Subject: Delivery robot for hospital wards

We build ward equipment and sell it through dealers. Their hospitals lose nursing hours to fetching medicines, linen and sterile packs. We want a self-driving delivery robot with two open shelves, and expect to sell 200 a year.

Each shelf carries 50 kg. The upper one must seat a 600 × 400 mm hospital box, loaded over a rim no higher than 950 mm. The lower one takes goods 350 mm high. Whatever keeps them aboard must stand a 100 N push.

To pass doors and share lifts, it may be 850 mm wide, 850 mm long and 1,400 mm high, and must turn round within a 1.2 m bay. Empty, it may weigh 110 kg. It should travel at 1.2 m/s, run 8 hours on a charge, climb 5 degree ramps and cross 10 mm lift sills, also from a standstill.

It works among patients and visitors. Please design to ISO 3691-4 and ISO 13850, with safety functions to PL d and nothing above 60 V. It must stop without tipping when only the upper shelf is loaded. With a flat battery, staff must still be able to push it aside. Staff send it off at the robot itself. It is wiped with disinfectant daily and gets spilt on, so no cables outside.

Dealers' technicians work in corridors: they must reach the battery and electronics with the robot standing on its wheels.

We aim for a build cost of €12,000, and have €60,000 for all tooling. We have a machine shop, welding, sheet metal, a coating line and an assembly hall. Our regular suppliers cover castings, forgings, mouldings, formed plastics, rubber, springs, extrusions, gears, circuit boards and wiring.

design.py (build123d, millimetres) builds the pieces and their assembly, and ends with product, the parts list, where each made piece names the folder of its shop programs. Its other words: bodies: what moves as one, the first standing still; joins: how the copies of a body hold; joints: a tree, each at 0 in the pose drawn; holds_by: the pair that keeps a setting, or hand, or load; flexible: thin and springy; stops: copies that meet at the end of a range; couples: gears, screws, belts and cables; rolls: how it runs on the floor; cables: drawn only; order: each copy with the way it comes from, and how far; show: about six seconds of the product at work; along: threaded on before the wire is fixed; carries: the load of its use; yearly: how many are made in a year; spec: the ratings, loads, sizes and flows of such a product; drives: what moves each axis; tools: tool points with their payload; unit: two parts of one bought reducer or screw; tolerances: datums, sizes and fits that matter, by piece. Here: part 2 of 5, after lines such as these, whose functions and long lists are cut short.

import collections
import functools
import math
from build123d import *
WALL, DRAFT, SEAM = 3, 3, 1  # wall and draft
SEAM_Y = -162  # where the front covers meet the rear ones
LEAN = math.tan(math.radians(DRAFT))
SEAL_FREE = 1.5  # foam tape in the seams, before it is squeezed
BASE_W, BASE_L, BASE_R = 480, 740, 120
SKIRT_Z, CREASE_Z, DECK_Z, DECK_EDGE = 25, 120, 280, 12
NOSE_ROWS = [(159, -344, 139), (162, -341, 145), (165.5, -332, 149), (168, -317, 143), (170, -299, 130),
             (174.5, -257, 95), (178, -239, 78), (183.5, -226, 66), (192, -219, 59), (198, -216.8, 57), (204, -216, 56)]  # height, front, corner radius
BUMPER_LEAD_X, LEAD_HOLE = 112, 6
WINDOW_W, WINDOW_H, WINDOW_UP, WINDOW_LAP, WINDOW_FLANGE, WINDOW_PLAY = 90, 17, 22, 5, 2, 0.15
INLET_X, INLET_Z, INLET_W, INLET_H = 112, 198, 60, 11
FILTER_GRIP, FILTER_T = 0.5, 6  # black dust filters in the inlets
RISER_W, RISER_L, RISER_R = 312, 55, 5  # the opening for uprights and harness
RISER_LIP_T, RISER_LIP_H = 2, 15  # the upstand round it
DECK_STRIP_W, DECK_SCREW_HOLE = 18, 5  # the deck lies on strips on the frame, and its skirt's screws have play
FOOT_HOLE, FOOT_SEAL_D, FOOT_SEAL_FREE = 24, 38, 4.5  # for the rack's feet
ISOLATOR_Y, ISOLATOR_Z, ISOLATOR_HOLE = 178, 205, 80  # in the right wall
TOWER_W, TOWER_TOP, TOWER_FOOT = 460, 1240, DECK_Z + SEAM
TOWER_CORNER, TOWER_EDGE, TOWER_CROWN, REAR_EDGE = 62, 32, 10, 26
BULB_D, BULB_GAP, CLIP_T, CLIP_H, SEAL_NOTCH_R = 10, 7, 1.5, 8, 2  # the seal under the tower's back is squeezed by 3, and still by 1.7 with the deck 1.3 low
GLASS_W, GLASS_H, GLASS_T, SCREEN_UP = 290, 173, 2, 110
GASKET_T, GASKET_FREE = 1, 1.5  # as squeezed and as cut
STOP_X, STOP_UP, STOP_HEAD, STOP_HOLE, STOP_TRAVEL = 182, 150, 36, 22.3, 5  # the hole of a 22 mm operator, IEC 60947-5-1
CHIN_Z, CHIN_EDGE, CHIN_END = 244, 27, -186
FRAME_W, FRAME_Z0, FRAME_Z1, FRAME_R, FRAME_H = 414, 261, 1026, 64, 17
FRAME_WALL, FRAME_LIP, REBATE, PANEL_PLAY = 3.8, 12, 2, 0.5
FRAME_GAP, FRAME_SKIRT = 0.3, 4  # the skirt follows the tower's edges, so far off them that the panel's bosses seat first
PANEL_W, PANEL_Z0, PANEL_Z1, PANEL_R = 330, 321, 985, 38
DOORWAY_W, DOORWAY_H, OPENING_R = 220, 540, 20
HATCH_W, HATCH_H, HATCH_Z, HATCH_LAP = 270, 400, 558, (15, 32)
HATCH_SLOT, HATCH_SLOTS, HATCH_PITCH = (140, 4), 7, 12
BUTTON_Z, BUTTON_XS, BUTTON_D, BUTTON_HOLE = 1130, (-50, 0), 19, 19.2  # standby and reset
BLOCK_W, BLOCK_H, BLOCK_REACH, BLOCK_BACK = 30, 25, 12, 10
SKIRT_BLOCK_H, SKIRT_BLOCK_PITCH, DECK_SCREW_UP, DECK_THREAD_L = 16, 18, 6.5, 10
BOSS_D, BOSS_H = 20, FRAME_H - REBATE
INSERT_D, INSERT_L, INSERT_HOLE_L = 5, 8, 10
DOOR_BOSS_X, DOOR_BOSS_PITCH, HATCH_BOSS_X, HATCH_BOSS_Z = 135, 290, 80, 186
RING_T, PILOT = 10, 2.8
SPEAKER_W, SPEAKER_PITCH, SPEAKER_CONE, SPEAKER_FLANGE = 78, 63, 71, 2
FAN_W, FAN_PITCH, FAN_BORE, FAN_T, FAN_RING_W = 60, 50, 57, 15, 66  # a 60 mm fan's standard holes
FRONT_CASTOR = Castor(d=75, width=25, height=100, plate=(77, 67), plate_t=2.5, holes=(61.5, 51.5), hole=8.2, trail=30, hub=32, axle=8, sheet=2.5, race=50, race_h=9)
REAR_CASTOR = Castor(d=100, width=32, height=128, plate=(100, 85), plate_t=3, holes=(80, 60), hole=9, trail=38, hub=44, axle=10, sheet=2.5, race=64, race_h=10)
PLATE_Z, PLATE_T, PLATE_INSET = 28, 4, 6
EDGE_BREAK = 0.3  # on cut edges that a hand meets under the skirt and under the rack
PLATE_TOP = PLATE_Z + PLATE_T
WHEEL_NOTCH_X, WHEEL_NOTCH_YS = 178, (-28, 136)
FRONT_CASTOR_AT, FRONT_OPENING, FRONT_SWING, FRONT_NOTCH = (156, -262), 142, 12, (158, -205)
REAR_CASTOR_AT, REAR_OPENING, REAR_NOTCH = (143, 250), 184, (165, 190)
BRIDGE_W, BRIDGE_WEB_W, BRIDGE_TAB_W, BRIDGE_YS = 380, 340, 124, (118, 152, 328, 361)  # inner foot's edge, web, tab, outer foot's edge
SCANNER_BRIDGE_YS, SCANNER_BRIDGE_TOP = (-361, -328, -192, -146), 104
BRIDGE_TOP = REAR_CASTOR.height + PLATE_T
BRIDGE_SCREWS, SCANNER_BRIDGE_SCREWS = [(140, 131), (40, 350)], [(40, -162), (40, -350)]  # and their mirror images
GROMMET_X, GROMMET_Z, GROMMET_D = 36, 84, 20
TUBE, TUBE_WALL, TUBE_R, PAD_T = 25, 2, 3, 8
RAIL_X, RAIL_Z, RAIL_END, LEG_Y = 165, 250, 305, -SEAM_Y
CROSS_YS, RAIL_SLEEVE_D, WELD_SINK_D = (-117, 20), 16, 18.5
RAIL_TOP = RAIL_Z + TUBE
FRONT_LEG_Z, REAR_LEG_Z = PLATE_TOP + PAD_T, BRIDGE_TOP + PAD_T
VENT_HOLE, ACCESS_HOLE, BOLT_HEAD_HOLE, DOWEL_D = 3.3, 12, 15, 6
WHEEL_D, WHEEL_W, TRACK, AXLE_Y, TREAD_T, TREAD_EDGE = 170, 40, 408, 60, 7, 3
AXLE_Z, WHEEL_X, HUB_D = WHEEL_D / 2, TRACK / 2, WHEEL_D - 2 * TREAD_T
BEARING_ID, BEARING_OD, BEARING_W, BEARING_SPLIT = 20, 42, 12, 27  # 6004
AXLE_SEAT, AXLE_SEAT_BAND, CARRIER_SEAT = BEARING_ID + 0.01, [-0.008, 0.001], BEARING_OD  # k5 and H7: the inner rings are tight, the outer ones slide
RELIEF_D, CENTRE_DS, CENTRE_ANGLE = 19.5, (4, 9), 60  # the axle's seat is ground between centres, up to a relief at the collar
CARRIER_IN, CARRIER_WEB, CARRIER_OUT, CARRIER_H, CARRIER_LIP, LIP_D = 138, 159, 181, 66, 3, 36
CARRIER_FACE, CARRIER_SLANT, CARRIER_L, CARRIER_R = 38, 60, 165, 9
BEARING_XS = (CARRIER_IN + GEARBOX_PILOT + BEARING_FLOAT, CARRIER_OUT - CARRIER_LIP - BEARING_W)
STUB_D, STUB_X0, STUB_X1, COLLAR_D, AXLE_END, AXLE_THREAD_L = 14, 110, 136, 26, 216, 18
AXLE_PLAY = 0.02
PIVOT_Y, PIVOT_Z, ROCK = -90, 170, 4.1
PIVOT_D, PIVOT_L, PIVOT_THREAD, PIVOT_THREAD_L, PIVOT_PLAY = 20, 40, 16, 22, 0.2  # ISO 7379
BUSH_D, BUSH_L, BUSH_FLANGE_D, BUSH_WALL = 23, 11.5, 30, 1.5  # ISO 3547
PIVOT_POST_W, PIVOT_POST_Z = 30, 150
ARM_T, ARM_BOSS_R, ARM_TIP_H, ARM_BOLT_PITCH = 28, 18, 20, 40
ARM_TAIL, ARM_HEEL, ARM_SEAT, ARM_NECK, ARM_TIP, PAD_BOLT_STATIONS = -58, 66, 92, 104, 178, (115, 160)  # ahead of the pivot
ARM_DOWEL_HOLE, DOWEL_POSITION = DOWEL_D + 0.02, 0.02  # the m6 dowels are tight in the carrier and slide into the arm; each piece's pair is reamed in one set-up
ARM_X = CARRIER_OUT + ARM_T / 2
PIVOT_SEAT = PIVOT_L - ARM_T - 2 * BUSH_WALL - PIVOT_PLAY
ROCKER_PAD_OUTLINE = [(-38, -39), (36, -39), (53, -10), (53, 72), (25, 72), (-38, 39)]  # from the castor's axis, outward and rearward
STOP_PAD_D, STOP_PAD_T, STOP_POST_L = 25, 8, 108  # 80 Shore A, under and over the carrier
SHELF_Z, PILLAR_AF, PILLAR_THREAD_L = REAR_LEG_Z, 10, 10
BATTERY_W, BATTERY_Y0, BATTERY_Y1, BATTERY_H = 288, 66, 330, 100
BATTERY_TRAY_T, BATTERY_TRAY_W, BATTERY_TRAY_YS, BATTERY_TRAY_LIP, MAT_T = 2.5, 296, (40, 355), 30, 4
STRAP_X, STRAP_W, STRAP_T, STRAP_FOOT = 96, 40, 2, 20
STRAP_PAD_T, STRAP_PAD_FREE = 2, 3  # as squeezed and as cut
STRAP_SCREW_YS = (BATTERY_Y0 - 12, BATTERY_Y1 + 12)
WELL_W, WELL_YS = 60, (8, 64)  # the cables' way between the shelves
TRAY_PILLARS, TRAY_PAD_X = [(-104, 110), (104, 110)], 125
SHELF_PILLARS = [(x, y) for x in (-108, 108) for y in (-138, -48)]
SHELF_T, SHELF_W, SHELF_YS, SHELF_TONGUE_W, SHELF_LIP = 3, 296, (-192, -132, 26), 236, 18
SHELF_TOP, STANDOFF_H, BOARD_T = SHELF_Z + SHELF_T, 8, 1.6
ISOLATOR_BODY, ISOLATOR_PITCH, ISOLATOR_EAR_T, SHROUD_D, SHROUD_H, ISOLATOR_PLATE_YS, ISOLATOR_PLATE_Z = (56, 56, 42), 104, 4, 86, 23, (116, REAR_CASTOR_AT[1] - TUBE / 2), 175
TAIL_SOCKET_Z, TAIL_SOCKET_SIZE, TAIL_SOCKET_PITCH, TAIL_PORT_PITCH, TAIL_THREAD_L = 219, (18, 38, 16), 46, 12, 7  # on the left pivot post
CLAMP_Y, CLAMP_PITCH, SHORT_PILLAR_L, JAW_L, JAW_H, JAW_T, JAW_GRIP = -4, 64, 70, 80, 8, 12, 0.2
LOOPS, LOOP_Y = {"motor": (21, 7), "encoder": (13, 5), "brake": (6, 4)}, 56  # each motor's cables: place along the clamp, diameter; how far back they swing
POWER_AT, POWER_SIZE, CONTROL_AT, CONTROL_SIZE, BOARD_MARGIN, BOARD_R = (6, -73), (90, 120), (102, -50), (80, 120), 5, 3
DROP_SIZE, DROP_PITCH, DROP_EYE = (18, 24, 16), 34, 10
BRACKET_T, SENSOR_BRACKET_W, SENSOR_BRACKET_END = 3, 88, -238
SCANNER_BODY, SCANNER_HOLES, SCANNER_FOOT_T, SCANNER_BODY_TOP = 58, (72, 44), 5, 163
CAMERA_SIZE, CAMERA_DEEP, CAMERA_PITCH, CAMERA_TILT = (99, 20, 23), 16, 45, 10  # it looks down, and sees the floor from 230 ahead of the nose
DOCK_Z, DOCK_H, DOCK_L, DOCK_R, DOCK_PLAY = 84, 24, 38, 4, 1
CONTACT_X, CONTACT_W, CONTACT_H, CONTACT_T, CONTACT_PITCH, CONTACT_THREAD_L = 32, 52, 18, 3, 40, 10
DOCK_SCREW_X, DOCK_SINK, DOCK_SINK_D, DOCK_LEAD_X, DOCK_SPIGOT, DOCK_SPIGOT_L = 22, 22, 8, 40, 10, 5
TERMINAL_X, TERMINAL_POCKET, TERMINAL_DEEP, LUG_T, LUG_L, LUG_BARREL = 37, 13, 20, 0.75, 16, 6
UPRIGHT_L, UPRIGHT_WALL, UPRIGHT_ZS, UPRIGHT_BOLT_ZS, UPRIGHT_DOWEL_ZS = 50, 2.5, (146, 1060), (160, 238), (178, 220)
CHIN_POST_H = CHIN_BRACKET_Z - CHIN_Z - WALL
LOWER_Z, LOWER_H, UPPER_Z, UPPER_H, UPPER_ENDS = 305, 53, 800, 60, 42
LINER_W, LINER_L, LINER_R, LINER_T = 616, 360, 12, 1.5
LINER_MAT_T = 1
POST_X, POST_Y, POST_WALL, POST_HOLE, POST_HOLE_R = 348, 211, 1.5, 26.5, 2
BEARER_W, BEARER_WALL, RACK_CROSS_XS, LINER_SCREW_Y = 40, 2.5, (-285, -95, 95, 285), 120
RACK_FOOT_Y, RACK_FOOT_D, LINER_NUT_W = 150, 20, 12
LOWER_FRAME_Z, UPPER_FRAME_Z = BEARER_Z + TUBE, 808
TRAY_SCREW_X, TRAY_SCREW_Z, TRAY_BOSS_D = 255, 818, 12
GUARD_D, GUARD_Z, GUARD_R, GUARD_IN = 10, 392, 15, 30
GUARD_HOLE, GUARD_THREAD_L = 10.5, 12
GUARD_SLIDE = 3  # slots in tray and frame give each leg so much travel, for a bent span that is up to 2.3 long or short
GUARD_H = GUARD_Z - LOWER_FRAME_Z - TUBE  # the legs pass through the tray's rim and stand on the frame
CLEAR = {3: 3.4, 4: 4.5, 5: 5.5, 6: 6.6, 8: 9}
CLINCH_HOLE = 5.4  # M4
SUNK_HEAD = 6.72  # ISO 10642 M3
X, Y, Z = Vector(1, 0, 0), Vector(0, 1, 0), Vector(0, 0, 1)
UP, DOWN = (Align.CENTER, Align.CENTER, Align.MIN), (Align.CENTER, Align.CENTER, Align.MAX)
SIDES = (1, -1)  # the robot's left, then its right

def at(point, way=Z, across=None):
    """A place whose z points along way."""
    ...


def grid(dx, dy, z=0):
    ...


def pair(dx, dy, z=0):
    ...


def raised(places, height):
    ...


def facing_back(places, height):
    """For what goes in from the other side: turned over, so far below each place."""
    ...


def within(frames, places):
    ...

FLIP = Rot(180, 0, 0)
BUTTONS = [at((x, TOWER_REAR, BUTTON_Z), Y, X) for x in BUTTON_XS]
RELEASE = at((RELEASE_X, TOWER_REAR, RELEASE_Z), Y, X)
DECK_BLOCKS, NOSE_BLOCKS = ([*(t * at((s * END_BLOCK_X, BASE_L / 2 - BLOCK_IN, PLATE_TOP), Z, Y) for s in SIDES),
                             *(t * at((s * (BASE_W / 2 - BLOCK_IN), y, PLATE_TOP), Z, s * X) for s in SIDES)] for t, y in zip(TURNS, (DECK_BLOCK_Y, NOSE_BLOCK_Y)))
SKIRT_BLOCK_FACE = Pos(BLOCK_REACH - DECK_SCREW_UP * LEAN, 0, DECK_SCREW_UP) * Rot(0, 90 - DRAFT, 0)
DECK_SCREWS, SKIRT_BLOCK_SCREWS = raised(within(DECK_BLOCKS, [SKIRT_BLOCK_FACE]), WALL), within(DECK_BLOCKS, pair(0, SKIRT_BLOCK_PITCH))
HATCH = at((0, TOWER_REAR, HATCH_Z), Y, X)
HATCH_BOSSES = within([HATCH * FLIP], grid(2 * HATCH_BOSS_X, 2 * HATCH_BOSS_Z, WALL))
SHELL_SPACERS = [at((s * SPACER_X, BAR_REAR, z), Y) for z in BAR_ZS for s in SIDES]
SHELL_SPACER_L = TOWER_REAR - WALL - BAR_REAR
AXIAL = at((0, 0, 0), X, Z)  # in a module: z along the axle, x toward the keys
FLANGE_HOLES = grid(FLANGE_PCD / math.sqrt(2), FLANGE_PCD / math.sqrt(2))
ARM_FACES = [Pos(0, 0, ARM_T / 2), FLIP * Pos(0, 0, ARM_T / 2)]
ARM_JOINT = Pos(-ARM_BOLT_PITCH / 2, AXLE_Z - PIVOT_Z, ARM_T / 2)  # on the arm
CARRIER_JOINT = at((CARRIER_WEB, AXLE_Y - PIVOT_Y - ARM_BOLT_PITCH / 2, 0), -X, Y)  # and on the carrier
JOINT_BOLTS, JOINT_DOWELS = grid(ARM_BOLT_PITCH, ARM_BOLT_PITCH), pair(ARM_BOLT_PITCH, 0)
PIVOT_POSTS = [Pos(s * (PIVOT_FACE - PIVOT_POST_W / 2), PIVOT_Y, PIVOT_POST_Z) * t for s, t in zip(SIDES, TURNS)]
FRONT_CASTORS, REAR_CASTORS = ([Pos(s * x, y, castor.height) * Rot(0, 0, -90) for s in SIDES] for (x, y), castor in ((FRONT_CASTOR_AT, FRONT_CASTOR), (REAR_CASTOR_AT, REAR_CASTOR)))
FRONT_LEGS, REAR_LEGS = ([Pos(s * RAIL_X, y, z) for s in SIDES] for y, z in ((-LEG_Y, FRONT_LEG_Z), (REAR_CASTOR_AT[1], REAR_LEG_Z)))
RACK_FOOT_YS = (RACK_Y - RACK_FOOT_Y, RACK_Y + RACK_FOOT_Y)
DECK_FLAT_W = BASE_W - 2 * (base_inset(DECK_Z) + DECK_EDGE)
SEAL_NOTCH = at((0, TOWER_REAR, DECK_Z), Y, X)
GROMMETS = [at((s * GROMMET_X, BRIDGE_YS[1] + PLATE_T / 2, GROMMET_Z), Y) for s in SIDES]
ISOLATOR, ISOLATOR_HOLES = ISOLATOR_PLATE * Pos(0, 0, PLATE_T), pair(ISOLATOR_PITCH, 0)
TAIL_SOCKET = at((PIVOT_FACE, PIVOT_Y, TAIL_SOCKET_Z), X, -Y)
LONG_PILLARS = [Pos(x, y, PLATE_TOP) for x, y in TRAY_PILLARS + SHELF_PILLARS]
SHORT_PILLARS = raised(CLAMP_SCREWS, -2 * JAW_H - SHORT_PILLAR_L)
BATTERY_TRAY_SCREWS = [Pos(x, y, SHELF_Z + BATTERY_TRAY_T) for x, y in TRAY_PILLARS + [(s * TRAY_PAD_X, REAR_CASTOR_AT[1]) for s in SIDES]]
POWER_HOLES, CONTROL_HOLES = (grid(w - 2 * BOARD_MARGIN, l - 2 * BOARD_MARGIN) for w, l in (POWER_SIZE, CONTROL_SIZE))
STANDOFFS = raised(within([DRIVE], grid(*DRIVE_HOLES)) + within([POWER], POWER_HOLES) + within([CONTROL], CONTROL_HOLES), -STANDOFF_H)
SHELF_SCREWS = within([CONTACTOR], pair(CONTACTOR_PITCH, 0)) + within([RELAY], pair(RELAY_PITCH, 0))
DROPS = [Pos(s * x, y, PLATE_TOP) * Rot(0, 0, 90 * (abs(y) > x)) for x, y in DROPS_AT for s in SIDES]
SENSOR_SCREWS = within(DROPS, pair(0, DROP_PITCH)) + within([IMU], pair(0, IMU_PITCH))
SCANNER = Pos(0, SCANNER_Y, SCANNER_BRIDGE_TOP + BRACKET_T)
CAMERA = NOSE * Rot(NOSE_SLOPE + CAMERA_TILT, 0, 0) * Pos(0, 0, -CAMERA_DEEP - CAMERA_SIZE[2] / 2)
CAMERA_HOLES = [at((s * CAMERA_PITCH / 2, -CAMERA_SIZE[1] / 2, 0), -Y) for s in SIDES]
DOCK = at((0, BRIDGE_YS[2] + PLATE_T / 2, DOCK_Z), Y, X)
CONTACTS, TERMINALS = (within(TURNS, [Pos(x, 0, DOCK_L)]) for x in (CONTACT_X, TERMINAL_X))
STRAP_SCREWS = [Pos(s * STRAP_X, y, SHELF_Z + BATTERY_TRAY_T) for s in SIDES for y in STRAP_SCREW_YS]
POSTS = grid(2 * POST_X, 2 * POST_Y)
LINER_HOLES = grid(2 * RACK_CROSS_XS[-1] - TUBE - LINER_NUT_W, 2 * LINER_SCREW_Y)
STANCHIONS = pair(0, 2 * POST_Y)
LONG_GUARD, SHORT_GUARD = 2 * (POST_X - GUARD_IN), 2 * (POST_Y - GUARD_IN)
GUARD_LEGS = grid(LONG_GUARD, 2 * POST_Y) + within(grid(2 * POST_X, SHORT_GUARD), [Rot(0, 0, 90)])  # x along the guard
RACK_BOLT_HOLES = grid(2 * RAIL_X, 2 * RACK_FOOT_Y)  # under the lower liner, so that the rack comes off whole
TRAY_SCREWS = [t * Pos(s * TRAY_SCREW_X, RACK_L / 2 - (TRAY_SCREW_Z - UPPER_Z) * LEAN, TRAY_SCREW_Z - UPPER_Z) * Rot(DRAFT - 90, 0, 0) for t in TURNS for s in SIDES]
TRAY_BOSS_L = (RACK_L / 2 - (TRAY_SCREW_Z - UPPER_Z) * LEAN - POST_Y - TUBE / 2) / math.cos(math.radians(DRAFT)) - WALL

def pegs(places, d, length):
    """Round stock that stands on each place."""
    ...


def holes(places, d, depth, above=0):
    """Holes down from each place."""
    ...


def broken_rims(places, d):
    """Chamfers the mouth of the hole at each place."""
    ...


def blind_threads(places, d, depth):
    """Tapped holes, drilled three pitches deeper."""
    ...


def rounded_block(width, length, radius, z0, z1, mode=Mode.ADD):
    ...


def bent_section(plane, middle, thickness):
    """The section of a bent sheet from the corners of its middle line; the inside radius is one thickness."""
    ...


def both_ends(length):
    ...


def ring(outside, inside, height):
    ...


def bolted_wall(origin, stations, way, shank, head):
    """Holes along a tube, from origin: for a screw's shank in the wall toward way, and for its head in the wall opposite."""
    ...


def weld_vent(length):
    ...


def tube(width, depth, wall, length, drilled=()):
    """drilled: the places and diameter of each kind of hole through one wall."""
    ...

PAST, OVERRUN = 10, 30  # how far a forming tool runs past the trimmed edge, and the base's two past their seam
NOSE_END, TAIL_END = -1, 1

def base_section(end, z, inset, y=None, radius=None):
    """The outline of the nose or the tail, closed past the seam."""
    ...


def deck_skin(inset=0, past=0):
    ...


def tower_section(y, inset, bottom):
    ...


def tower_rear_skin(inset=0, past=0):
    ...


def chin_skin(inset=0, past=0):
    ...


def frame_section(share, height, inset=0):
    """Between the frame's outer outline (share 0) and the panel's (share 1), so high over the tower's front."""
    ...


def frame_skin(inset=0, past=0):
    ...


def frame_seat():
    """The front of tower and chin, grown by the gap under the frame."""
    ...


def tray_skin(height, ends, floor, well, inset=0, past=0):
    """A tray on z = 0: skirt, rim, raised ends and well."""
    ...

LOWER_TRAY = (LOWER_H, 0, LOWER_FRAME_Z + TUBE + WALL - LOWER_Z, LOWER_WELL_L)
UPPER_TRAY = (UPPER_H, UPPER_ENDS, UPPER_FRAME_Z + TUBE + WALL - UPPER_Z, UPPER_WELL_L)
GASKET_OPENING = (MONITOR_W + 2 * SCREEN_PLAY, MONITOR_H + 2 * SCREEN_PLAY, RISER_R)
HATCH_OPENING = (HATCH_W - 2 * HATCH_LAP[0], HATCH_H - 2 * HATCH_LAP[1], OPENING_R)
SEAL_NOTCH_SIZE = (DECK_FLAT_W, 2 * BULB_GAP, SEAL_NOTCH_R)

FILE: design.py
def make_rear_shell():
    with BuildPart() as shell:
        add(tower_rear_skin())
        add(tower_rear_skin(WALL, PAST), mode=Mode.SUBTRACT)
        with BuildSketch(Plane(HATCH)):
            RectangleRounded(*HATCH_OPENING)
        extrude(amount=-2 * WALL, mode=Mode.SUBTRACT)
        holes(raised(SHELL_SPACERS, SHELL_SPACER_L + WALL) + HATCH_BOSSES, CLEAR[4], 2 * WALL, WALL)
        holes(BUTTONS, BUTTON_HOLE, 2 * WALL)
        holes([RELEASE], STOP_HOLE, 2 * WALL)
        with BuildSketch(Plane(SEAL_NOTCH)):
            RectangleRounded(*SEAL_NOTCH_SIZE)
        extrude(amount=-REAR_EDGE, mode=Mode.SUBTRACT)
    return shell.part


def chin_cutout():
    """What the base's riser takes out of the chin."""
    z, y, r = NOSE_ROWS[-1]
    less = (CHIN_Z - z) * LEAN - SEAM
    return base_section(NOSE_END, CHIN_Z, -SEAM, y + less, r - less)


def make_chin():
    with BuildPart() as chin:
        add(chin_skin())
        add(chin_skin(WALL, PAST), mode=Mode.SUBTRACT)
        extrude(chin_cutout(), DECK_Z - CHIN_Z + SEAM, both=True, mode=Mode.SUBTRACT)
    return chin.part


def make_panel_frame():
    with BuildPart() as frame:
        add(frame_skin(0, FRAME_SKIRT))
        add(frame_skin(FRAME_WALL, PAST), mode=Mode.SUBTRACT)
        add(frame_seat(), mode=Mode.SUBTRACT)
        extrude(frame_section(1, FRAME_H - REBATE, -PANEL_PLAY), FRAME_H, dir=-Y, mode=Mode.SUBTRACT)
        extrude(frame_section(1, 0, FRAME_LIP), FRAME_H, dir=-Y, mode=Mode.SUBTRACT)
    return frame.part


def make_front_panel():
    with BuildPart() as panel:
        rounded_block(PANEL_W, PANEL_Z1 - PANEL_Z0, PANEL_R, 0, WALL)
    return panel.part


def make_hatch():
    with BuildPart() as hatch:
        with BuildSketch():
            RectangleRounded(HATCH_W, HATCH_H, OPENING_R)
            with Locations((0, -HATCH_H / 4)), GridLocations(0, HATCH_PITCH, 1, HATCH_SLOTS):
                SlotOverall(*HATCH_SLOT, mode=Mode.SUBTRACT)
            with GridLocations(2 * HATCH_BOSS_X, 2 * HATCH_BOSS_Z, 2, 2):
                Circle(CLEAR[4] / 2, mode=Mode.SUBTRACT)
        extrude(amount=WALL)
    return hatch.part


def make_sensor_window():
    with BuildPart() as window:
        with BuildSketch(Plane.XY.offset(-WALL)):
            SlotOverall(WINDOW_W + 2 * WINDOW_LAP, WINDOW_H + 2 * WINDOW_LAP)
        extrude(amount=-WINDOW_FLANGE)
        with BuildSketch():
            SlotOverall(WINDOW_W, WINDOW_H)
        extrude(amount=-WALL)
    return window.part


def make_inlet_filter():
    """Pushed into an air inlet from outside, and pulled out by its lower edge for washing."""
    with BuildPart() as plug:
        with BuildSketch():
            SlotOverall(INLET_W + 2 * FILTER_GRIP, INLET_H + 2 * FILTER_GRIP)
        extrude(amount=FILTER_T / 2, both=True)
    return plug.part


RISER_LIP_MIDDLE = [(s * (RISER_W + RISER_LIP_T) / 2, y) for s in (-1, 1) for y in ((RISER_L + RISER_LIP_T) / 2, SEAM / 2)[::s]]


def make_riser_lip():
    """One on the deck and one on the nose close round the uprights' opening: what passes the seal runs off the deck's edges"""
    with BuildPart() as lip:
        extrude(bent_section(Plane.XY, RISER_LIP_MIDDLE, RISER_LIP_T), RISER_LIP_H, dir=Z)
    return lip.part


def make_deck_strip():
    """On the rails and cross tubes, it bears the deck against the seals of tower and rack"""
    with BuildPart() as strip:
        rounded_block(2 * RACK_FOOT_Y - FOOT_HOLE, DECK_STRIP_W, TUBE_R, 0, DECK_Z - WALL - RAIL_TOP)
    return strip.part


def block_section(height):
    return [(-BLOCK_BACK, 0), (BLOCK_REACH, 0), (BLOCK_REACH - height * LEAN, height), (-BLOCK_BACK, height)]


def make_cover_block():
    with BuildPart() as block:
        with BuildSketch(Plane.XZ):
            Polygon(*block_section(BLOCK_H), align=None)
        extrude(amount=BLOCK_W / 2, both=True)
        holes([FLIP], INSERT_D, INSERT_HOLE_L)
    return block.part


SKIRT_BLOCK_THREADS = pair(0, SKIRT_BLOCK_PITCH, SKIRT_BLOCK_H)


def make_skirt_block():
    """Stays on the base plate, and takes one of the deck cover's screws from the side"""
    with BuildPart() as block:
        with BuildSketch(Plane.XZ):
            Polygon(*block_section(SKIRT_BLOCK_H), align=None)
        extrude(amount=BLOCK_W / 2, both=True)
        holes(SKIRT_BLOCK_THREADS, 4, SKIRT_BLOCK_H)
        blind_threads([SKIRT_BLOCK_FACE], 4, DECK_THREAD_L)
    return block.part


def boss(height):
    with BuildPart() as piece:
        Cylinder(BOSS_D / 2, height, align=UP)
        holes([FLIP], INSERT_D, INSERT_HOLE_L)
    return piece.part


def make_boss():
    return boss(BOSS_H)


def make_chin_post():
    return boss(CHIN_POST_H)


def mount_ring(width, opening, pitch):
    with BuildPart() as ring:
        rounded_block(width, width, RISER_R, 0, RING_T)
        Hole(opening / 2)
        holes(grid(pitch, pitch, RING_T), PILOT, RING_T)
    return ring.part


def make_speaker_ring():
    return mount_ring(SPEAKER_W + 4, SPEAKER_CONE, SPEAKER_PITCH)


def make_fan_ring():
    return mount_ring(FAN_RING_W, FAN_BORE - 3, FAN_PITCH)


def make_screen_gasket():
    with BuildPart() as gasket:
        with BuildSketch():
            RectangleRounded(GLASS_W - 2, GLASS_H - 2, 2)
            RectangleRounded(*GASKET_OPENING, mode=Mode.SUBTRACT)
        extrude(amount=GASKET_FREE)
    return gasket.part


# Foam tape on the rear covers' edges keeps spills and cleaning fluid from the electrics
SEAL_Y = SEAM_Y + SEAM - SEAL_FREE / 2


def make_tower_seal():
    with BuildPart() as seal:
        extrude(tower_section(SEAM_Y + SEAM, 0, TOWER_FOOT), SEAL_FREE, dir=-Y)
        extrude(tower_section(SEAM_Y + SEAM, WALL, TOWER_FOOT - PAST), SEAL_FREE, dir=-Y, mode=Mode.SUBTRACT)
    return seal.part


def make_base_seal():
    """Down the lip of the uprights' opening, over the deck's edge and down the skirt."""
    with BuildPart() as seal:
        with Locations((RISER_W / 2, SEAL_Y, 0)):
            Box(BASE_W, SEAL_FREE, 2 * DECK_Z, align=(Align.MIN, Align.CENTER, Align.MIN))
        add(deck_skin(), mode=Mode.INTERSECT)
        add(deck_skin(WALL, PAST), mode=Mode.SUBTRACT)
        with Locations((RISER_W / 2, SEAL_Y, DECK_Z)):
            Box(WALL, SEAL_FREE, RISER_LIP_H, align=(Align.MIN, Align.CENTER, Align.MIN))
    return seal.part


def make_deck_seal():
    """Clipped and glued to the rear shell's foot, across the whole flat of the deck and over its front cross tube."""
    corner = tower_rear_skin().faces().sort_by(Axis.Z)[0].edges().filter_by(GeomType.CIRCLE).sort_by(Axis.X)[-1].arc_center
    radius = REAR_EDGE - WALL / 2
    with BuildPart() as seal:
        with BuildLine(Plane.XY.offset(DECK_Z + BULB_GAP)) as path:
            back = Line((0, corner.Y + radius), (corner.X, corner.Y + radius))
            JernArc(back @ 1, back % 1, radius, -math.degrees(math.asin((DECK_FLAT_W / 2 - WALL - corner.X) / radius)))
        with BuildSketch(Plane((0, corner.Y + radius, DECK_Z + BULB_GAP), x_dir=Y, z_dir=X)):
            Circle(BULB_D / 2, align=(Align.CENTER, Align.MAX))
            with Locations((0, -CLIP_T)):
                Rectangle(WALL + 2 * CLIP_T, CLIP_H + CLIP_T, align=(Align.CENTER, Align.MIN))
            Rectangle(WALL, CLIP_H, align=(Align.CENTER, Align.MIN), mode=Mode.SUBTRACT)
        sweep(path=path.line)
        mirror(about=Plane.YZ)
    return seal.part


def make_foot_seal():
    """Squeezed between a bearer and the deck, round the rack's foot"""
    return ring(FOOT_SEAL_D, RACK_FOOT_D, FOOT_SEAL_FREE)


# ---------------------------------------------------------------- rack

def tray_shell(shape):
    with BuildPart() as shell:
        add(tray_skin(*shape))
        add(tray_skin(*shape, WALL, PAST), mode=Mode.SUBTRACT)
    return shell.part


def make_lower_tray():
    with BuildPart() as tray:
        add(tray_shell(LOWER_TRAY))
        with BuildSketch(Plane.XY.offset(LOWER_H)):
            with Locations(*POSTS):
                RectangleRounded(POST_HOLE, POST_HOLE, POST_HOLE_R)
            with Locations(*GUARD_LEGS):
                SlotCenterToCenter(GUARD_SLIDE, GUARD_HOLE)
        extrude(amount=-2 * WALL, mode=Mode.SUBTRACT)
        holes(raised(STANCHIONS, LOWER_H), GUARD_HOLE, 2 * WALL)
        holes(raised(LINER_HOLES, LOWER_TRAY[2]), CLEAR[4], WALL + 1)
        holes(raised(RACK_BOLT_HOLES, LOWER_TRAY[2]), BOLT_HEAD_HOLE, WALL + 1)
    return tray.part


def make_upper_tray():
    with BuildPart() as tray:
        add(tray_shell(UPPER_TRAY))
        holes(TRAY_SCREWS, CLEAR[4], 2 * WALL, WALL)
        holes(raised(LINER_HOLES, UPPER_TRAY[2]), CLEAR[4], WALL + 1)
    return tray.part


def liner(thickness):
    with BuildPart() as sheet:
        rounded_block(LINER_W, LINER_L, LINER_R, 0, thickness)
        holes(raised(LINER_HOLES, thickness), CLEAR[4], thickness)
    return sheet.part


def make_tray_liner():
    return liner(LINER_T)


def make_liner_mat():
    """Beds the liner, and shuts the gap and the holes under it"""
    return liner(LINER_MAT_T)


def guard_feet(span):
    return [p * FLIP for p in pair(span, 0)]


def guard_rail(span):
    with BuildPart() as rail:
        with BuildLine(Plane.XZ):
            FilletPolyline((-span / 2, 0), (-span / 2, GUARD_H), (span / 2, GUARD_H), (span / 2, 0), radius=GUARD_R)
        with BuildSketch():
            with Locations((-span / 2, 0)):
                Circle(GUARD_D / 2)
        sweep()
        blind_threads(guard_feet(span), 5, GUARD_THREAD_L)
    return rail.part


def make_long_guard():
    return guard_rail(LONG_GUARD)


def make_short_guard():
    return guard_rail(SHORT_GUARD)


STANCHION_L = GUARD_H - GUARD_D / 2


def make_stanchion():
    """Welded midway between a long guard's legs; its round holes in tray and frame centre the guard"""
    with BuildPart() as piece:
        Cylinder(GUARD_D / 2, STANCHION_L, align=UP)
        blind_threads([FLIP], 5, GUARD_THREAD_L)
    return piece.part


RACK_BEAM_L, RACK_CROSS_L, BEARER_L = 2 * POST_X + TUBE, 2 * POST_Y - TUBE, 2 * POST_Y + TUBE
POST_Z = LOWER_FRAME_Z + TUBE + PAD_T
POST_L = UPPER_FRAME_Z - POST_Z
LOWER_BEAM_SLOTS, END_TUBE_SLOTS = (within([at((0, TUBE / 2, length / 2), Y, Z)], pair(span, 0)) for length, span in ((RACK_BEAM_L, LONG_GUARD), (RACK_CROSS_L, SHORT_GUARD)))
POST_BOLT_HOLES, POST_BOLT_ACCESS = bolted_wall(RACK_BEAM_L / 2, (-POST_X, POST_X), Y, CLEAR[8], BOLT_HEAD_HOLE)
STANCHION_HOLE, STANCHION_ACCESS = bolted_wall(RACK_BEAM_L / 2, (0,), Y, CLEAR[5], ACCESS_HOLE)
LOWER_BEAM_HOLES, LOWER_BEAM_ACCESS = [POST_BOLT_HOLES, STANCHION_HOLE], [POST_BOLT_ACCESS, STANCHION_ACCESS, (facing_back(LOWER_BEAM_SLOTS, TUBE), ACCESS_HOLE)]
END_TUBE_ACCESS = [(facing_back(END_TUBE_SLOTS, TUBE), ACCESS_HOLE)]
RACK_CROSS_HOLES = weld_vent(RACK_CROSS_L)
BEARER_HOLES = [at((0, 0, BEARER_L / 2 + s * RACK_FOOT_Y), -Y) for s in SIDES]


def make_post():
    return tube(TUBE, TUBE, POST_WALL, POST_L)


def make_upper_beam():
    return tube(TUBE, TUBE, POST_WALL, RACK_BEAM_L)


def guard_tube(length, slots, access, drilled=()):
    """Its top wall is slotted for the screws of a guard's legs; the access holes in its underside, where hands lift the rack, are chamfered"""
    with BuildPart() as piece:
        add(tube(TUBE, TUBE, POST_WALL, length, [*drilled, *access]))
        with BuildSketch(*map(Plane, slots)):
            SlotCenterToCenter(GUARD_SLIDE, CLEAR[5])
        extrude(amount=-POST_WALL, mode=Mode.SUBTRACT)
        for places, d in access:
            broken_rims(places, d)
    return piece.part


def make_lower_beam():
    """The bolts of posts and guards pass up through the underside and draw on the top wall."""
    return guard_tube(RACK_BEAM_L, LOWER_BEAM_SLOTS, LOWER_BEAM_ACCESS, LOWER_BEAM_HOLES)


def make_rack_cross_tube():
    return tube(TUBE, TUBE, POST_WALL, RACK_CROSS_L, RACK_CROSS_HOLES)


def make_rack_end_tube():
    """Carries a short guard."""
    return guard_tube(RACK_CROSS_L, END_TUBE_SLOTS, END_TUBE_ACCESS)


def make_liner_nut():
    """Welded beside a cross tube, flush with its top."""
    with BuildPart() as piece:
        Box(LINER_NUT_W, LINER_NUT_W, PAD_T, align=DOWN)
        Hole(4 / 2)
    return piece.part


def make_rack_foot():
    return ring(RACK_FOOT_D, CLEAR[8], PAD_T)


def make_bearer():
    with BuildPart() as bearer:
        with BuildSketch():
            Rectangle(BEARER_W, TUBE, align=(Align.CENTER, Align.MIN))
            with Locations((0, BEARER_WALL)):
                Rectangle(BEARER_W - 2 * BEARER_WALL, TUBE, align=(Align.CENTER, Align.MIN), mode=Mode.SUBTRACT)
        extrude(amount=BEARER_L)
        ends = bearer.faces().filter_by(Plane.XY).edges()
        chamfer(ends.group_by(Axis.Y)[0] + ends.group_by(Axis.X)[0] + ends.group_by(Axis.X)[-1], EDGE_BREAK)
        holes(BEARER_HOLES, CLEAR[8], BEARER_WALL)
    return bearer.part


def make_weld_pad():
    with BuildPart() as pad:
        rounded_block(TUBE, TUBE, TUBE_R, 0, PAD_T)
        Hole(8 / 2)
    return pad.part


def make_post_foot():
    return make_weld_pad()


def make_tray_boss():
    """Mitred, so that its face lies on the tray's leaning skirt."""
    with BuildPart() as piece:
        Cylinder(TRAY_BOSS_D / 2, 2 * TRAY_BOSS_L, align=DOWN)
        Hole(4 / 2)
        split(bisect_by=Plane(Pos(0, 0, -TRAY_BOSS_L) * Rot(-DRAFT, 0, 0)))
    return piece.part


# ---------------------------------------------------------------- chassis

BRIDGE_FOOT_HOLES, SCANNER_FOOT_HOLES = ([Pos(s * x, y, PLATE_TOP + PLATE_T) for x, y in screws for s in SIDES] for screws in (BRIDGE_SCREWS, SCANNER_BRIDGE_SCREWS))
BRIDGE_TAPS, SCANNER_TAPS = within([DOCK], pair(2 * DOCK_SCREW_X, 0)), within([SCANNER], grid(*SCANNER_HOLES, -BRACKET_T))


def plate_blank():
    with BuildPart() as plate:
        with BuildSketch(Plane.XY.offset(PLATE_Z)) as outline:
            RectangleRounded(BASE_W - 2 * PLATE_INSET, BASE_L - 2 * PLATE_INSET, BASE_R - PLATE_INSET)
            for s in SIDES:
                with Locations((s * (WHEEL_NOTCH_X + WHEEL_W), sum(WHEEL_NOTCH_YS) / 2)):
                    Rectangle(2 * WHEEL_W, WHEEL_NOTCH_YS[1] - WHEEL_NOTCH_YS[0], mode=Mode.SUBTRACT)
                with Locations((s * FRONT_CASTOR_AT[0], FRONT_CASTOR_AT[1])):
                    SlotCenterToCenter(2 * FRONT_SWING, FRONT_OPENING, rotation=90, mode=Mode.SUBTRACT)
                with Locations((s * REAR_CASTOR_AT[0], REAR_CASTOR_AT[1])):
                    Circle(REAR_OPENING / 2, mode=Mode.SUBTRACT)
                with Locations(*[(s * (x + BASE_R), y + end * BASE_R) for (x, y), end in ((FRONT_NOTCH, NOSE_END), (REAR_NOTCH, TAIL_END))]):
                    Rectangle(2 * BASE_R, 2 * BASE_R, mode=Mode.SUBTRACT)
            fillet(outline.vertices().filter_by(lambda v: round(abs(v.X), 3) in (FRONT_NOTCH[0], REAR_NOTCH[0]) or round(v.Y, 3) in (FRONT_NOTCH[1], REAR_NOTCH[1], *WHEEL_NOTCH_YS)), RISER_R)
        extrude(amount=PLATE_T)
        holes(DROPS, DROP_EYE, PLATE_T)
        holes(raised(FRONT_LEGS, -PAD_T), CLEAR[8], PLATE_T)
        holes(LONG_PILLARS, CLEAR[5], PLATE_T)
        holes(NOSE_BLOCKS + SKIRT_BLOCK_SCREWS, CLEAR[4], PLATE_T)
        holes(raised(BRIDGE_FOOT_HOLES + SCANNER_FOOT_HOLES, -PLATE_T), CLEAR[6], PLATE_T)
        holes(SENSOR_SCREWS, 3, PLATE_T)
    return plate.part


def make_base_plate():
    """Its cut edges are broken: below for hands that reach under the skirt or wipe the drop sensors, above for the cables."""
    with BuildPart() as plate:
        add(plate_blank())
        chamfer([edge for face in plate.faces().filter_by(Plane.XY) for edge in face.outer_wire().edges()], EDGE_BREAK)
        broken_rims(facing_back(DROPS, PLATE_T), DROP_EYE)
    return plate.part


def bridge_middle(ys, top):
    low, high = PLATE_TOP + PLATE_T / 2, top - PLATE_T / 2
    return [(ys[0], low), (ys[1], low), (ys[1], high), (ys[2], high), (ys[2], low), (ys[3], low)]


BRIDGE_MIDDLE, SCANNER_BRIDGE_MIDDLE = bridge_middle(BRIDGE_YS, BRIDGE_TOP), bridge_middle(SCANNER_BRIDGE_YS, SCANNER_BRIDGE_TOP)
REAR_CASTOR_HOLES = within(REAR_CASTORS, grid(*REAR_CASTOR.holes))


def make_castor_bridge():
    """Carries the rear castors and the charging block; its web is narrower than its top, to clear the drive wheels."""
    with BuildPart() as bridge:
        extrude(bent_section(Plane.YZ, BRIDGE_MIDDLE, PLATE_T), BRIDGE_W / 2, both=True)
        for width, y, side in ((BRIDGE_WEB_W, BRIDGE_YS[1] + 1.5 * PLATE_T, Align.MAX), (BRIDGE_TAB_W, BRIDGE_YS[2] - 1.5 * PLATE_T, Align.MIN)):
            with Locations(*[(s * (width + BRIDGE_W) / 2, y, 0) for s in SIDES]):
                Box(BRIDGE_W, BRIDGE_W, BRIDGE_W, align=(Align.CENTER, side, Align.CENTER), mode=Mode.SUBTRACT)
        fillet(bridge.edges().filter_by(Axis.Z).filter_by(lambda e: abs(e.center().X) > BRIDGE_WEB_W / 2 + 1), 2 * PLATE_T)
        holes(raised(REAR_CASTOR_HOLES, PLATE_T), CLEAR[8], PLATE_T)
        holes(BRIDGE_FOOT_HOLES, CLEAR[6], PLATE_T)
        holes(GROMMETS, GROMMET_D, PLATE_T)
        holes(BRIDGE_TAPS, 4, PLATE_T)
        holes(within([DOCK], pair(2 * DOCK_LEAD_X, 0)), DOCK_SPIGOT + 0.5, PLATE_T)
    return bridge.part


def make_scanner_bridge():
    with BuildPart() as bridge:
        extrude(bent_section(Plane.YZ, SCANNER_BRIDGE_MIDDLE, PLATE_T), BRIDGE_TAB_W / 2, both=True)
        holes(SCANNER_FOOT_HOLES, CLEAR[6], PLATE_T)
        holes(SCANNER_TAPS, 4, PLATE_T)
    return bridge.part


CASTOR_PAD_THREADS, CASTOR_PAD_TRAY_THREAD = grid(*REAR_CASTOR.holes[::-1], PAD_T), [Pos(TRAY_PAD_X - REAR_CASTOR_AT[0], 0, PAD_T)]


def make_castor_pad():
    """The rear leg's foot. It takes a castor's bolts from below, and one of the battery tray's screws from above."""
    with BuildPart() as pad:
        rounded_block(*REAR_CASTOR.plate[::-1], RISER_R, 0, PAD_T)
        holes(CASTOR_PAD_THREADS, 8, PAD_T)
        holes(CASTOR_PAD_TRAY_THREAD, 5, PAD_T)
    return pad.part


ISOLATOR_PLATE_THREADS = raised(ISOLATOR_HOLES, PLATE_T)

def make_isolator_plate():
    """Welded into the corner between the right rail and its rear leg."""
    front, rear, low, high = *(ISOLATOR_Y - y for y in ISOLATOR_PLATE_YS), ISOLATOR_PLATE_Z - ISOLATOR_Z, RAIL_Z - ISOLATOR_Z
    with BuildPart() as plate:
        with BuildSketch() as outline:
            Polygon((rear, low), (front, low), (front, high), (rear, high), align=None)
            chamfer(outline.vertices().sort_by_distance((rear, high))[0], PAD_T)  # clears the leg's weld
            fillet(outline.vertices().sort_by_distance((front, low))[0], 2 * RISER_R)
        extrude(amount=PLATE_T)
        holes(ISOLATOR_PLATE_THREADS, 4, PLATE_T)
    return plate.part


RAIL_START = -LEG_Y - TUBE / 2
RAIL_L, DECK_CROSS_L, FRONT_LEG_L, REAR_LEG_L = RAIL_END - RAIL_START, 2 * RAIL_X - TUBE, RAIL_Z - FRONT_LEG_Z, RAIL_Z - REAR_LEG_Z
RAIL_SLEEVE_HOLES = [at(side * TUBE / 2 + Z * (RAIL_END - y), side) for side in (Y, -Y) for y in RACK_FOOT_YS]
DECK_CROSS_HOLES, REAR_LEG_HOLES = weld_vent(DECK_CROSS_L), weld_vent(REAR_LEG_L)
FRONT_LEG_HOLES = bolted_wall(-FRONT_LEG_Z, UPRIGHT_BOLT_ZS, -X, CLEAR[8], BOLT_HEAD_HOLE)
FRONT_LEG_DOWELS = [at((TUBE / 2, 0, z - FRONT_LEG_Z), X) for z in UPRIGHT_DOWEL_ZS]


def make_deck_rail():
    """z runs from the tail end forward, y up. The sleeves' welds lie in countersinks, and are dressed flush."""
    with BuildPart() as rail:
        add(tube(TUBE, TUBE, TUBE_WALL, RAIL_L))
        with Locations(*RAIL_SLEEVE_HOLES):
            CounterSinkHole(RAIL_SLEEVE_D / 2, WELD_SINK_D / 2, TUBE_WALL, counter_sink_angle=90)
    return rail.part


def make_deck_cross_tube():
    return tube(TUBE, TUBE, TUBE_WALL, DECK_CROSS_L, DECK_CROSS_HOLES)


def make_front_leg():
    with BuildPart() as leg:
        add(tube(TUBE, TUBE, TUBE_WALL, FRONT_LEG_L, FRONT_LEG_HOLES))
        holes(FRONT_LEG_DOWELS, DOWEL_D, TUBE)
    return leg.part


def make_rear_leg():
    return tube(TUBE, TUBE, TUBE_WALL, REAR_LEG_L, REAR_LEG_HOLES)


def make_rail_sleeve():
    """Welded through the rail and flush with it, so that the deck cover slides off over it."""
    return ring(RAIL_SLEEVE_D, 8, TUBE)


def pillar(length):
    with BuildPart() as piece:
        with BuildSketch():
            RegularPolygon(PILLAR_AF / 2, 6, major_radius=False)
        extrude(amount=length)
        blind_threads(both_ends(length), 5, PILLAR_THREAD_L)
    return piece.part


LONG_PILLAR_L = SHELF_Z - PLATE_TOP
JAW_HOLES = [at((s * CLAMP_PITCH / 2, JAW_H, 0), Y) for s in SIDES]


def make_long_pillar():
    return pillar(LONG_PILLAR_L)


def make_short_pillar():
    return pillar(SHORT_PILLAR_L)


def make_clamp_jaw():
    """Two of these grip the fixed ends of both motors' cable loops."""
    with BuildPart() as jaw:
        with BuildSketch():
            Rectangle(JAW_L, JAW_H, align=(Align.CENTER, Align.MIN))
            for x, d in LOOPS.values():
                with Locations((x, 0), (-x, 0)):
                    Circle((d - JAW_GRIP) / 2, mode=Mode.SUBTRACT)
        extrude(amount=JAW_T / 2, both=True)
        holes(JAW_HOLES, CLEAR[5], JAW_H)
    return jaw.part


def cable_well(z):
    with BuildSketch(Plane((0, sum(WELL_YS) / 2, z))) as well:
        RectangleRounded(WELL_W, WELL_YS[1] - WELL_YS[0], RISER_R)
    return well.sketch


BATTERY_TRAY_MIDDLE = [(s * (BATTERY_TRAY_W - BATTERY_TRAY_T) / 2, SHELF_Z + z) for s, z in
                       ((-1, BATTERY_TRAY_LIP), (-1, BATTERY_TRAY_T / 2), (1, BATTERY_TRAY_T / 2), (1, BATTERY_TRAY_LIP))]
BATTERY_TRAY_PLANE = Plane.XZ.offset(-BATTERY_TRAY_YS[1])
CASTOR_BOLT_TIPS = [p for p in raised(REAR_CASTOR_HOLES, PLATE_T + PAD_T + BATTERY_TRAY_T) if abs(p.position.X) < REAR_CASTOR_AT[0]]


def make_battery_tray():
    with BuildPart() as tray:
        extrude(bent_section(BATTERY_TRAY_PLANE, BATTERY_TRAY_MIDDLE, BATTERY_TRAY_T), BATTERY_TRAY_YS[1] - BATTERY_TRAY_YS[0], dir=-Y)
        extrude(cable_well(SHELF_Z), BATTERY_TRAY_T, mode=Mode.SUBTRACT)
        holes(BATTERY_TRAY_SCREWS, CLEAR[5], BATTERY_TRAY_T)
        holes(CASTOR_BOLT_TIPS, ACCESS_HOLE, BATTERY_TRAY_T)
        holes(STRAP_SCREWS, CLINCH_HOLE, BATTERY_TRAY_T)
    return tray.part


MAT_SIZE, MAT_R, MAT_HOLE = (BATTERY_W - 4, BATTERY_Y1 - BATTERY_Y0 - 8), 5, 14
BATTERY_Y = (BATTERY_Y0 + BATTERY_Y1) / 2


def make_battery_mat():
    with BuildPart() as mat:
        rounded_block(*MAT_SIZE, MAT_R, 0, MAT_T)
        holes([Pos(p.position.X, p.position.Y - BATTERY_Y, MAT_T) for p in BATTERY_TRAY_SCREWS], MAT_HOLE, MAT_T)
    return mat.part


STRAP_SIDE, STRAP_TOP = (BATTERY_Y1 - BATTERY_Y0) / 2 + STRAP_T, MAT_T + BATTERY_H + STRAP_PAD_T + STRAP_T / 2
STRAP_MIDDLE = [(s * y, z) for s in (-1, 1) for y, z in
                [(STRAP_SIDE, STRAP_TOP), (STRAP_SIDE, STRAP_T / 2), (STRAP_SIDE + STRAP_FOOT, STRAP_T / 2)][::s]]
STRAP_PAD_SIZE = (STRAP_W, BATTERY_Y1 - BATTERY_Y0 - 20)


def make_battery_strap():
    with BuildPart() as strap:
        extrude(bent_section(Plane.YZ, STRAP_MIDDLE, STRAP_T), STRAP_W / 2, both=True)
        holes([Pos(0, y - BATTERY_Y, STRAP_T) for y in STRAP_SCREW_YS], CLEAR[4], STRAP_T)
    return strap.part


def make_strap_pad():
    with BuildPart() as pad:
        rounded_block(*STRAP_PAD_SIZE, MAT_R, 0, STRAP_PAD_FREE)
    return pad.part


SHELF_MIDDLE = [(SHELF_YS[0], SHELF_Z + SHELF_LIP), (SHELF_YS[0], SHELF_Z + SHELF_T / 2), (SHELF_YS[2], SHELF_Z + SHELF_T / 2)]


def make_electronics_shelf():
    """A lip stiffens the tongue that carries contactor and safety relay."""
    with BuildPart() as shelf:
        extrude(bent_section(Plane.YZ, SHELF_MIDDLE, SHELF_T), SHELF_W / 2, both=True)
        with Locations(*[(s * (SHELF_TONGUE_W + SHELF_W) / 2, SHELF_YS[1], SHELF_Z) for s in SIDES]):
            Box(SHELF_W, SHELF_W, SHELF_W, align=(Align.CENTER, Align.MAX, Align.CENTER), mode=Mode.SUBTRACT)
        fillet(shelf.edges().filter_by(Axis.Z).filter_by_position(Axis.Y, SHELF_YS[1] - 1, SHELF_YS[2] + 1), RISER_R)
        extrude(cable_well(SHELF_Z), SHELF_T, mode=Mode.SUBTRACT)
        holes([Pos(x, y, SHELF_TOP) for x, y in SHELF_PILLARS] + SHORT_PILLARS, CLEAR[5], SHELF_T)
        holes(STANDOFFS, 3, SHELF_T)
        holes(SHELF_SCREWS, CLINCH_HOLE, SHELF_T)
    return shelf.part


def board(size, screws):
    with BuildPart() as bare:
        rounded_block(*size, BOARD_R, 0, BOARD_T)
        holes(raised(screws, BOARD_T), 3.2, BOARD_T)
    return bare.part


def make_power_board():
    return board(POWER_SIZE, POWER_HOLES)


def make_controller_board():
    return board(CONTROL_SIZE, CONTROL_HOLES)


LEDGE_KNEE, LEDGE_TIP = ((CAMERA * Pos(0, -(CAMERA_SIZE[1] + BRACKET_T) / 2, z)).position for z in (-CAMERA_SIZE[2] / 2, CAMERA_SIZE[2] / 2 - 2))
BRACKET_Z = SCANNER_BRIDGE_TOP + BRACKET_T / 2
SENSOR_BRACKET_MIDDLE = [(SENSOR_BRACKET_END, BRACKET_Z), (LEDGE_KNEE.Y + (LEDGE_KNEE.Z - BRACKET_Z) * math.tan(math.radians(CAMERA_TILT)), BRACKET_Z),
                         (LEDGE_KNEE.Y, LEDGE_KNEE.Z), (LEDGE_TIP.Y, LEDGE_TIP.Z)]


def make_sensor_bracket():
    """Lies under the scanner, and holds the camera behind its window, aimed at the floor."""
    with BuildPart() as bracket:
        extrude(bent_section(Plane.YZ, SENSOR_BRACKET_MIDDLE, BRACKET_T), SENSOR_BRACKET_W / 2, both=True)
        holes(within([SCANNER], grid(*SCANNER_HOLES)), CLEAR[4], BRACKET_T)
        holes(raised(within([CAMERA], CAMERA_HOLES), BRACKET_T), CLEAR[3], BRACKET_T)
    return bracket.part


def make_charging_block():
    """Two spigots locate it, and take the leads through the steel; the contacts' terminals lie in two pockets."""
    with BuildPart() as block:
        rounded_block(BRIDGE_TAB_W, DOCK_H, DOCK_R, 0, DOCK_L)
        holes(pair(2 * DOCK_SCREW_X, 0, DOCK_L), CLEAR[4], DOCK_L)
        holes(pair(2 * DOCK_SCREW_X, 0, DOCK_L), DOCK_SINK_D, DOCK_SINK)
        pegs(pair(2 * DOCK_LEAD_X, 0, -DOCK_SPIGOT_L), DOCK_SPIGOT, DOCK_SPIGOT_L)
        holes(pair(2 * DOCK_LEAD_X, 0, DOCK_L), LEAD_HOLE, DOCK_L + DOCK_SPIGOT_L)
        holes(TERMINALS, TERMINAL_POCKET, TERMINAL_DEEP)
        blind_threads(within(CONTACTS, pair(CONTACT_PITCH, 0)), 3, CONTACT_THREAD_L)
    return block.part


CONTACT_HOLES = [*pair(CONTACT_PITCH, 0, CONTACT_T), Pos(TERMINAL_X - CONTACT_X, 0, CONTACT_T)]


def make_charging_contact():
    with BuildPart() as contact:
        rounded_block(CONTACT_W, CONTACT_H, 3, 0, CONTACT_T)
        with Locations(*CONTACT_HOLES):
            CounterSinkHole(CLEAR[3] / 2, SUNK_HEAD / 2, counter_sink_angle=90)
    return contact.part


# ---------------------------------------------------------------- rockers and drive modules

CARRIER_OUTLINE = [(CARRIER_IN, -CARRIER_FACE), (CARRIER_OUT, -CARRIER_FACE), (CARRIER_OUT, CARRIER_L), (CARRIER_WEB, CARRIER_L), (CARRIER_WEB, CARRIER_SLANT), (CARRIER_IN, CARRIER_FACE)]
LEAD_IN, CARRIER_WEB_T = 0.5, CARRIER_OUT - CARRIER_WEB


def carrier_outline():
    with BuildSketch() as outline:
        Polygon(*CARRIER_OUTLINE, align=None)
        fillet(outline.vertices().filter_by_position(Axis.Y, 0, CARRIER_SLANT), CARRIER_R)
        fillet(outline.vertices().group_by(Axis.Y)[0] + outline.vertices().group_by(Axis.Y)[-1], TUBE_R)
    return outline.sketch


def make_carrier():
    """The rear half of a rocker: it holds the bearings and the gearbox, and is dowelled and bolted to the arm."""
    with BuildPart() as carrier:
        extrude(carrier_outline(), CARRIER_H / 2, both=True)
        face = AXIAL * Pos(0, 0, CARRIER_IN) * FLIP
        with Locations(face):
            CounterSinkHole(CARRIER_SEAT / 2, BEARING_OD / 2 + LEAD_IN, depth=CARRIER_OUT - CARRIER_LIP - CARRIER_IN, counter_sink_angle=90)
        holes([face], LIP_D, CARRIER_OUT - CARRIER_IN)
        holes(within([face], FLANGE_HOLES), CLEAR[6], CARRIER_OUT - CARRIER_IN)
        holes(within([CARRIER_JOINT], JOINT_BOLTS), CLEAR[8], CARRIER_WEB_T)
        holes(within([CARRIER_JOINT], JOINT_DOWELS), DOWEL_D, CARRIER_WEB_T)
    return carrier.part


ARM_SOLE, ARM_UNDER = AXLE_Z - CARRIER_H / 2 - PIVOT_Z, FRONT_CASTOR.height + PAD_T - PIVOT_Z
ARM_OVER, ARM_BACK = ARM_UNDER + ARM_TIP_H, ARM_SOLE + CARRIER_H
ARM_SLOPE, ARM_BACK_SLOPE = (math.atan2(-v, u) + math.asin(ARM_BOSS_R / math.hypot(u, v)) for u, v in ((ARM_NECK, ARM_OVER), (-ARM_TAIL, ARM_BACK)))
ARM_PAD_HOLES = [at((u, ARM_OVER, 0), Y) for u in PAD_BOLT_STATIONS]


def arm_outline():
    crown, nape = ((ARM_BOSS_R * math.sin(slope), ARM_BOSS_R * math.cos(slope)) for slope in (ARM_SLOPE, -ARM_BACK_SLOPE))
    with BuildSketch() as outline:
        with BuildLine():
            Polyline(nape, (ARM_TAIL, ARM_BACK), (ARM_TAIL, ARM_SOLE), (ARM_HEEL, ARM_SOLE), (ARM_SEAT, ARM_UNDER), (ARM_TIP, ARM_UNDER), (ARM_TIP, ARM_OVER), (ARM_NECK, ARM_OVER), crown)
            RadiusArc(nape, crown, ARM_BOSS_R)
        make_face()
        fillet(outline.vertices().filter_by_position(Axis.X, ARM_HEEL - 1, ARM_NECK + 1) + outline.vertices().group_by(Axis.X)[0], CARRIER_R)
        fillet(outline.vertices().group_by(Axis.X)[-1], TUBE_R)
    return outline.sketch


def make_rocker_arm():
    """The front half of a rocker, in the wheel's plane. Its two faces are alike, so that one piece serves both sides."""
    with BuildPart() as arm:
        extrude(arm_outline(), ARM_T / 2, both=True)
        with Locations(*ARM_FACES):
            CounterSinkHole(BUSH_D / 2, BUSH_D / 2 + BUSH_WALL, counter_sink_angle=90)
        holes(within([ARM_JOINT], JOINT_BOLTS), 8, ARM_T)
        holes(within([ARM_JOINT], JOINT_DOWELS), ARM_DOWEL_HOLE, ARM_T)
        holes(ARM_PAD_HOLES, CLEAR[8], ARM_TIP_H)
    return arm.part


ROCKER_PAD_THREADS = grid(*FRONT_CASTOR.holes[::-1], PAD_T / 2) + [Pos(ARM_X - FRONT_CASTOR_AT[0], PIVOT_Y - u - FRONT_CASTOR_AT[1], PAD_T / 2) for u in PAD_BOLT_STATIONS]


def make_rocker_pad():
    """Hangs under the arm's tip and takes a front castor; it is turned over for the other side."""
    with BuildPart() as pad:
        with BuildSketch() as outline:
            Polygon(*ROCKER_PAD_OUTLINE, align=None)
            fillet(outline.vertices(), RISER_R)
        extrude(amount=PAD_T / 2, both=True)
        holes(ROCKER_PAD_THREADS, 8, PAD_T)
    return pad.part


PIVOT_POST_L, PIVOT_BORE = RAIL_Z - PIVOT_POST_Z, at((PIVOT_POST_W / 2, 0, PIVOT_Z - PIVOT_POST_Z), X, Z)
PIVOT_POST_THREADS = within([PIVOT_POSTS[0].inverse() * TAIL_SOCKET], pair(0, TAIL_SOCKET_PITCH))
STOP_POST_HOLES = weld_vent(STOP_POST_L)


def make_pivot_post():
    """Welded under a rail, on a mandrel through both posts. The pivot's shoulder sits in the bore, so that its thread takes no bending."""
    with BuildPart() as post:
        Box(PIVOT_POST_W, PIVOT_POST_W, PIVOT_POST_L, align=UP)
        with Locations(PIVOT_BORE):
            CounterSinkHole(PIVOT_D / 2, PIVOT_D / 2 + LEAD_IN, depth=PIVOT_SEAT, counter_sink_angle=90)
        holes([PIVOT_BORE], PIVOT_THREAD, PIVOT_POST_W)
        blind_threads(PIVOT_POST_THREADS, 3, TAIL_THREAD_L)
    return post.part


def make_stop_post():
    """Welded under a rail; the pad on its foot ends the drive wheel's rise."""
    return tube(TUBE, TUBE, TUBE_WALL, STOP_POST_L, STOP_POST_HOLES)


def make_stop_pad():
    with BuildPart() as pad:
        Cylinder(STOP_PAD_D / 2, STOP_PAD_T, align=UP)
    return pad.part


def key_outline(key, z):
    with BuildSketch(Plane.XY.offset(z)) as outline:
        SlotOverall(key[1], key[0])
    return outline.sketch


def key_place(key, shaft):
    """On the floor of the keyway, in the axle's coordinates."""
    return at((shaft / 2 - key[2], 0, key[3]), X, Z)


COLLAR_X0, COLLAR_X1 = BEARING_XS[1] + BEARING_W, WHEEL_X - WHEEL_W / 2
CENTRE_DEPTHS = [d / 2 / math.tan(math.radians(CENTRE_ANGLE / 2)) for d in CENTRE_DS]
AXLE_PROFILE = [(0, STUB_X0), ((STUB_D - AXLE_PLAY) / 2 - LEAD_IN, STUB_X0), ((STUB_D - AXLE_PLAY) / 2, STUB_X0 + LEAD_IN), ((STUB_D - AXLE_PLAY) / 2, STUB_X1),
                (AXLE_SEAT / 2 - LEAD_IN, STUB_X1), (AXLE_SEAT / 2, STUB_X1 + LEAD_IN), (AXLE_SEAT / 2, COLLAR_X0), (COLLAR_D / 2, COLLAR_X0), (COLLAR_D / 2, COLLAR_X1),
                ((BEARING_ID - AXLE_PLAY) / 2, COLLAR_X1), ((BEARING_ID - AXLE_PLAY) / 2, AXLE_END - LEAD_IN), ((BEARING_ID - AXLE_PLAY) / 2 - LEAD_IN, AXLE_END), (0, AXLE_END)]
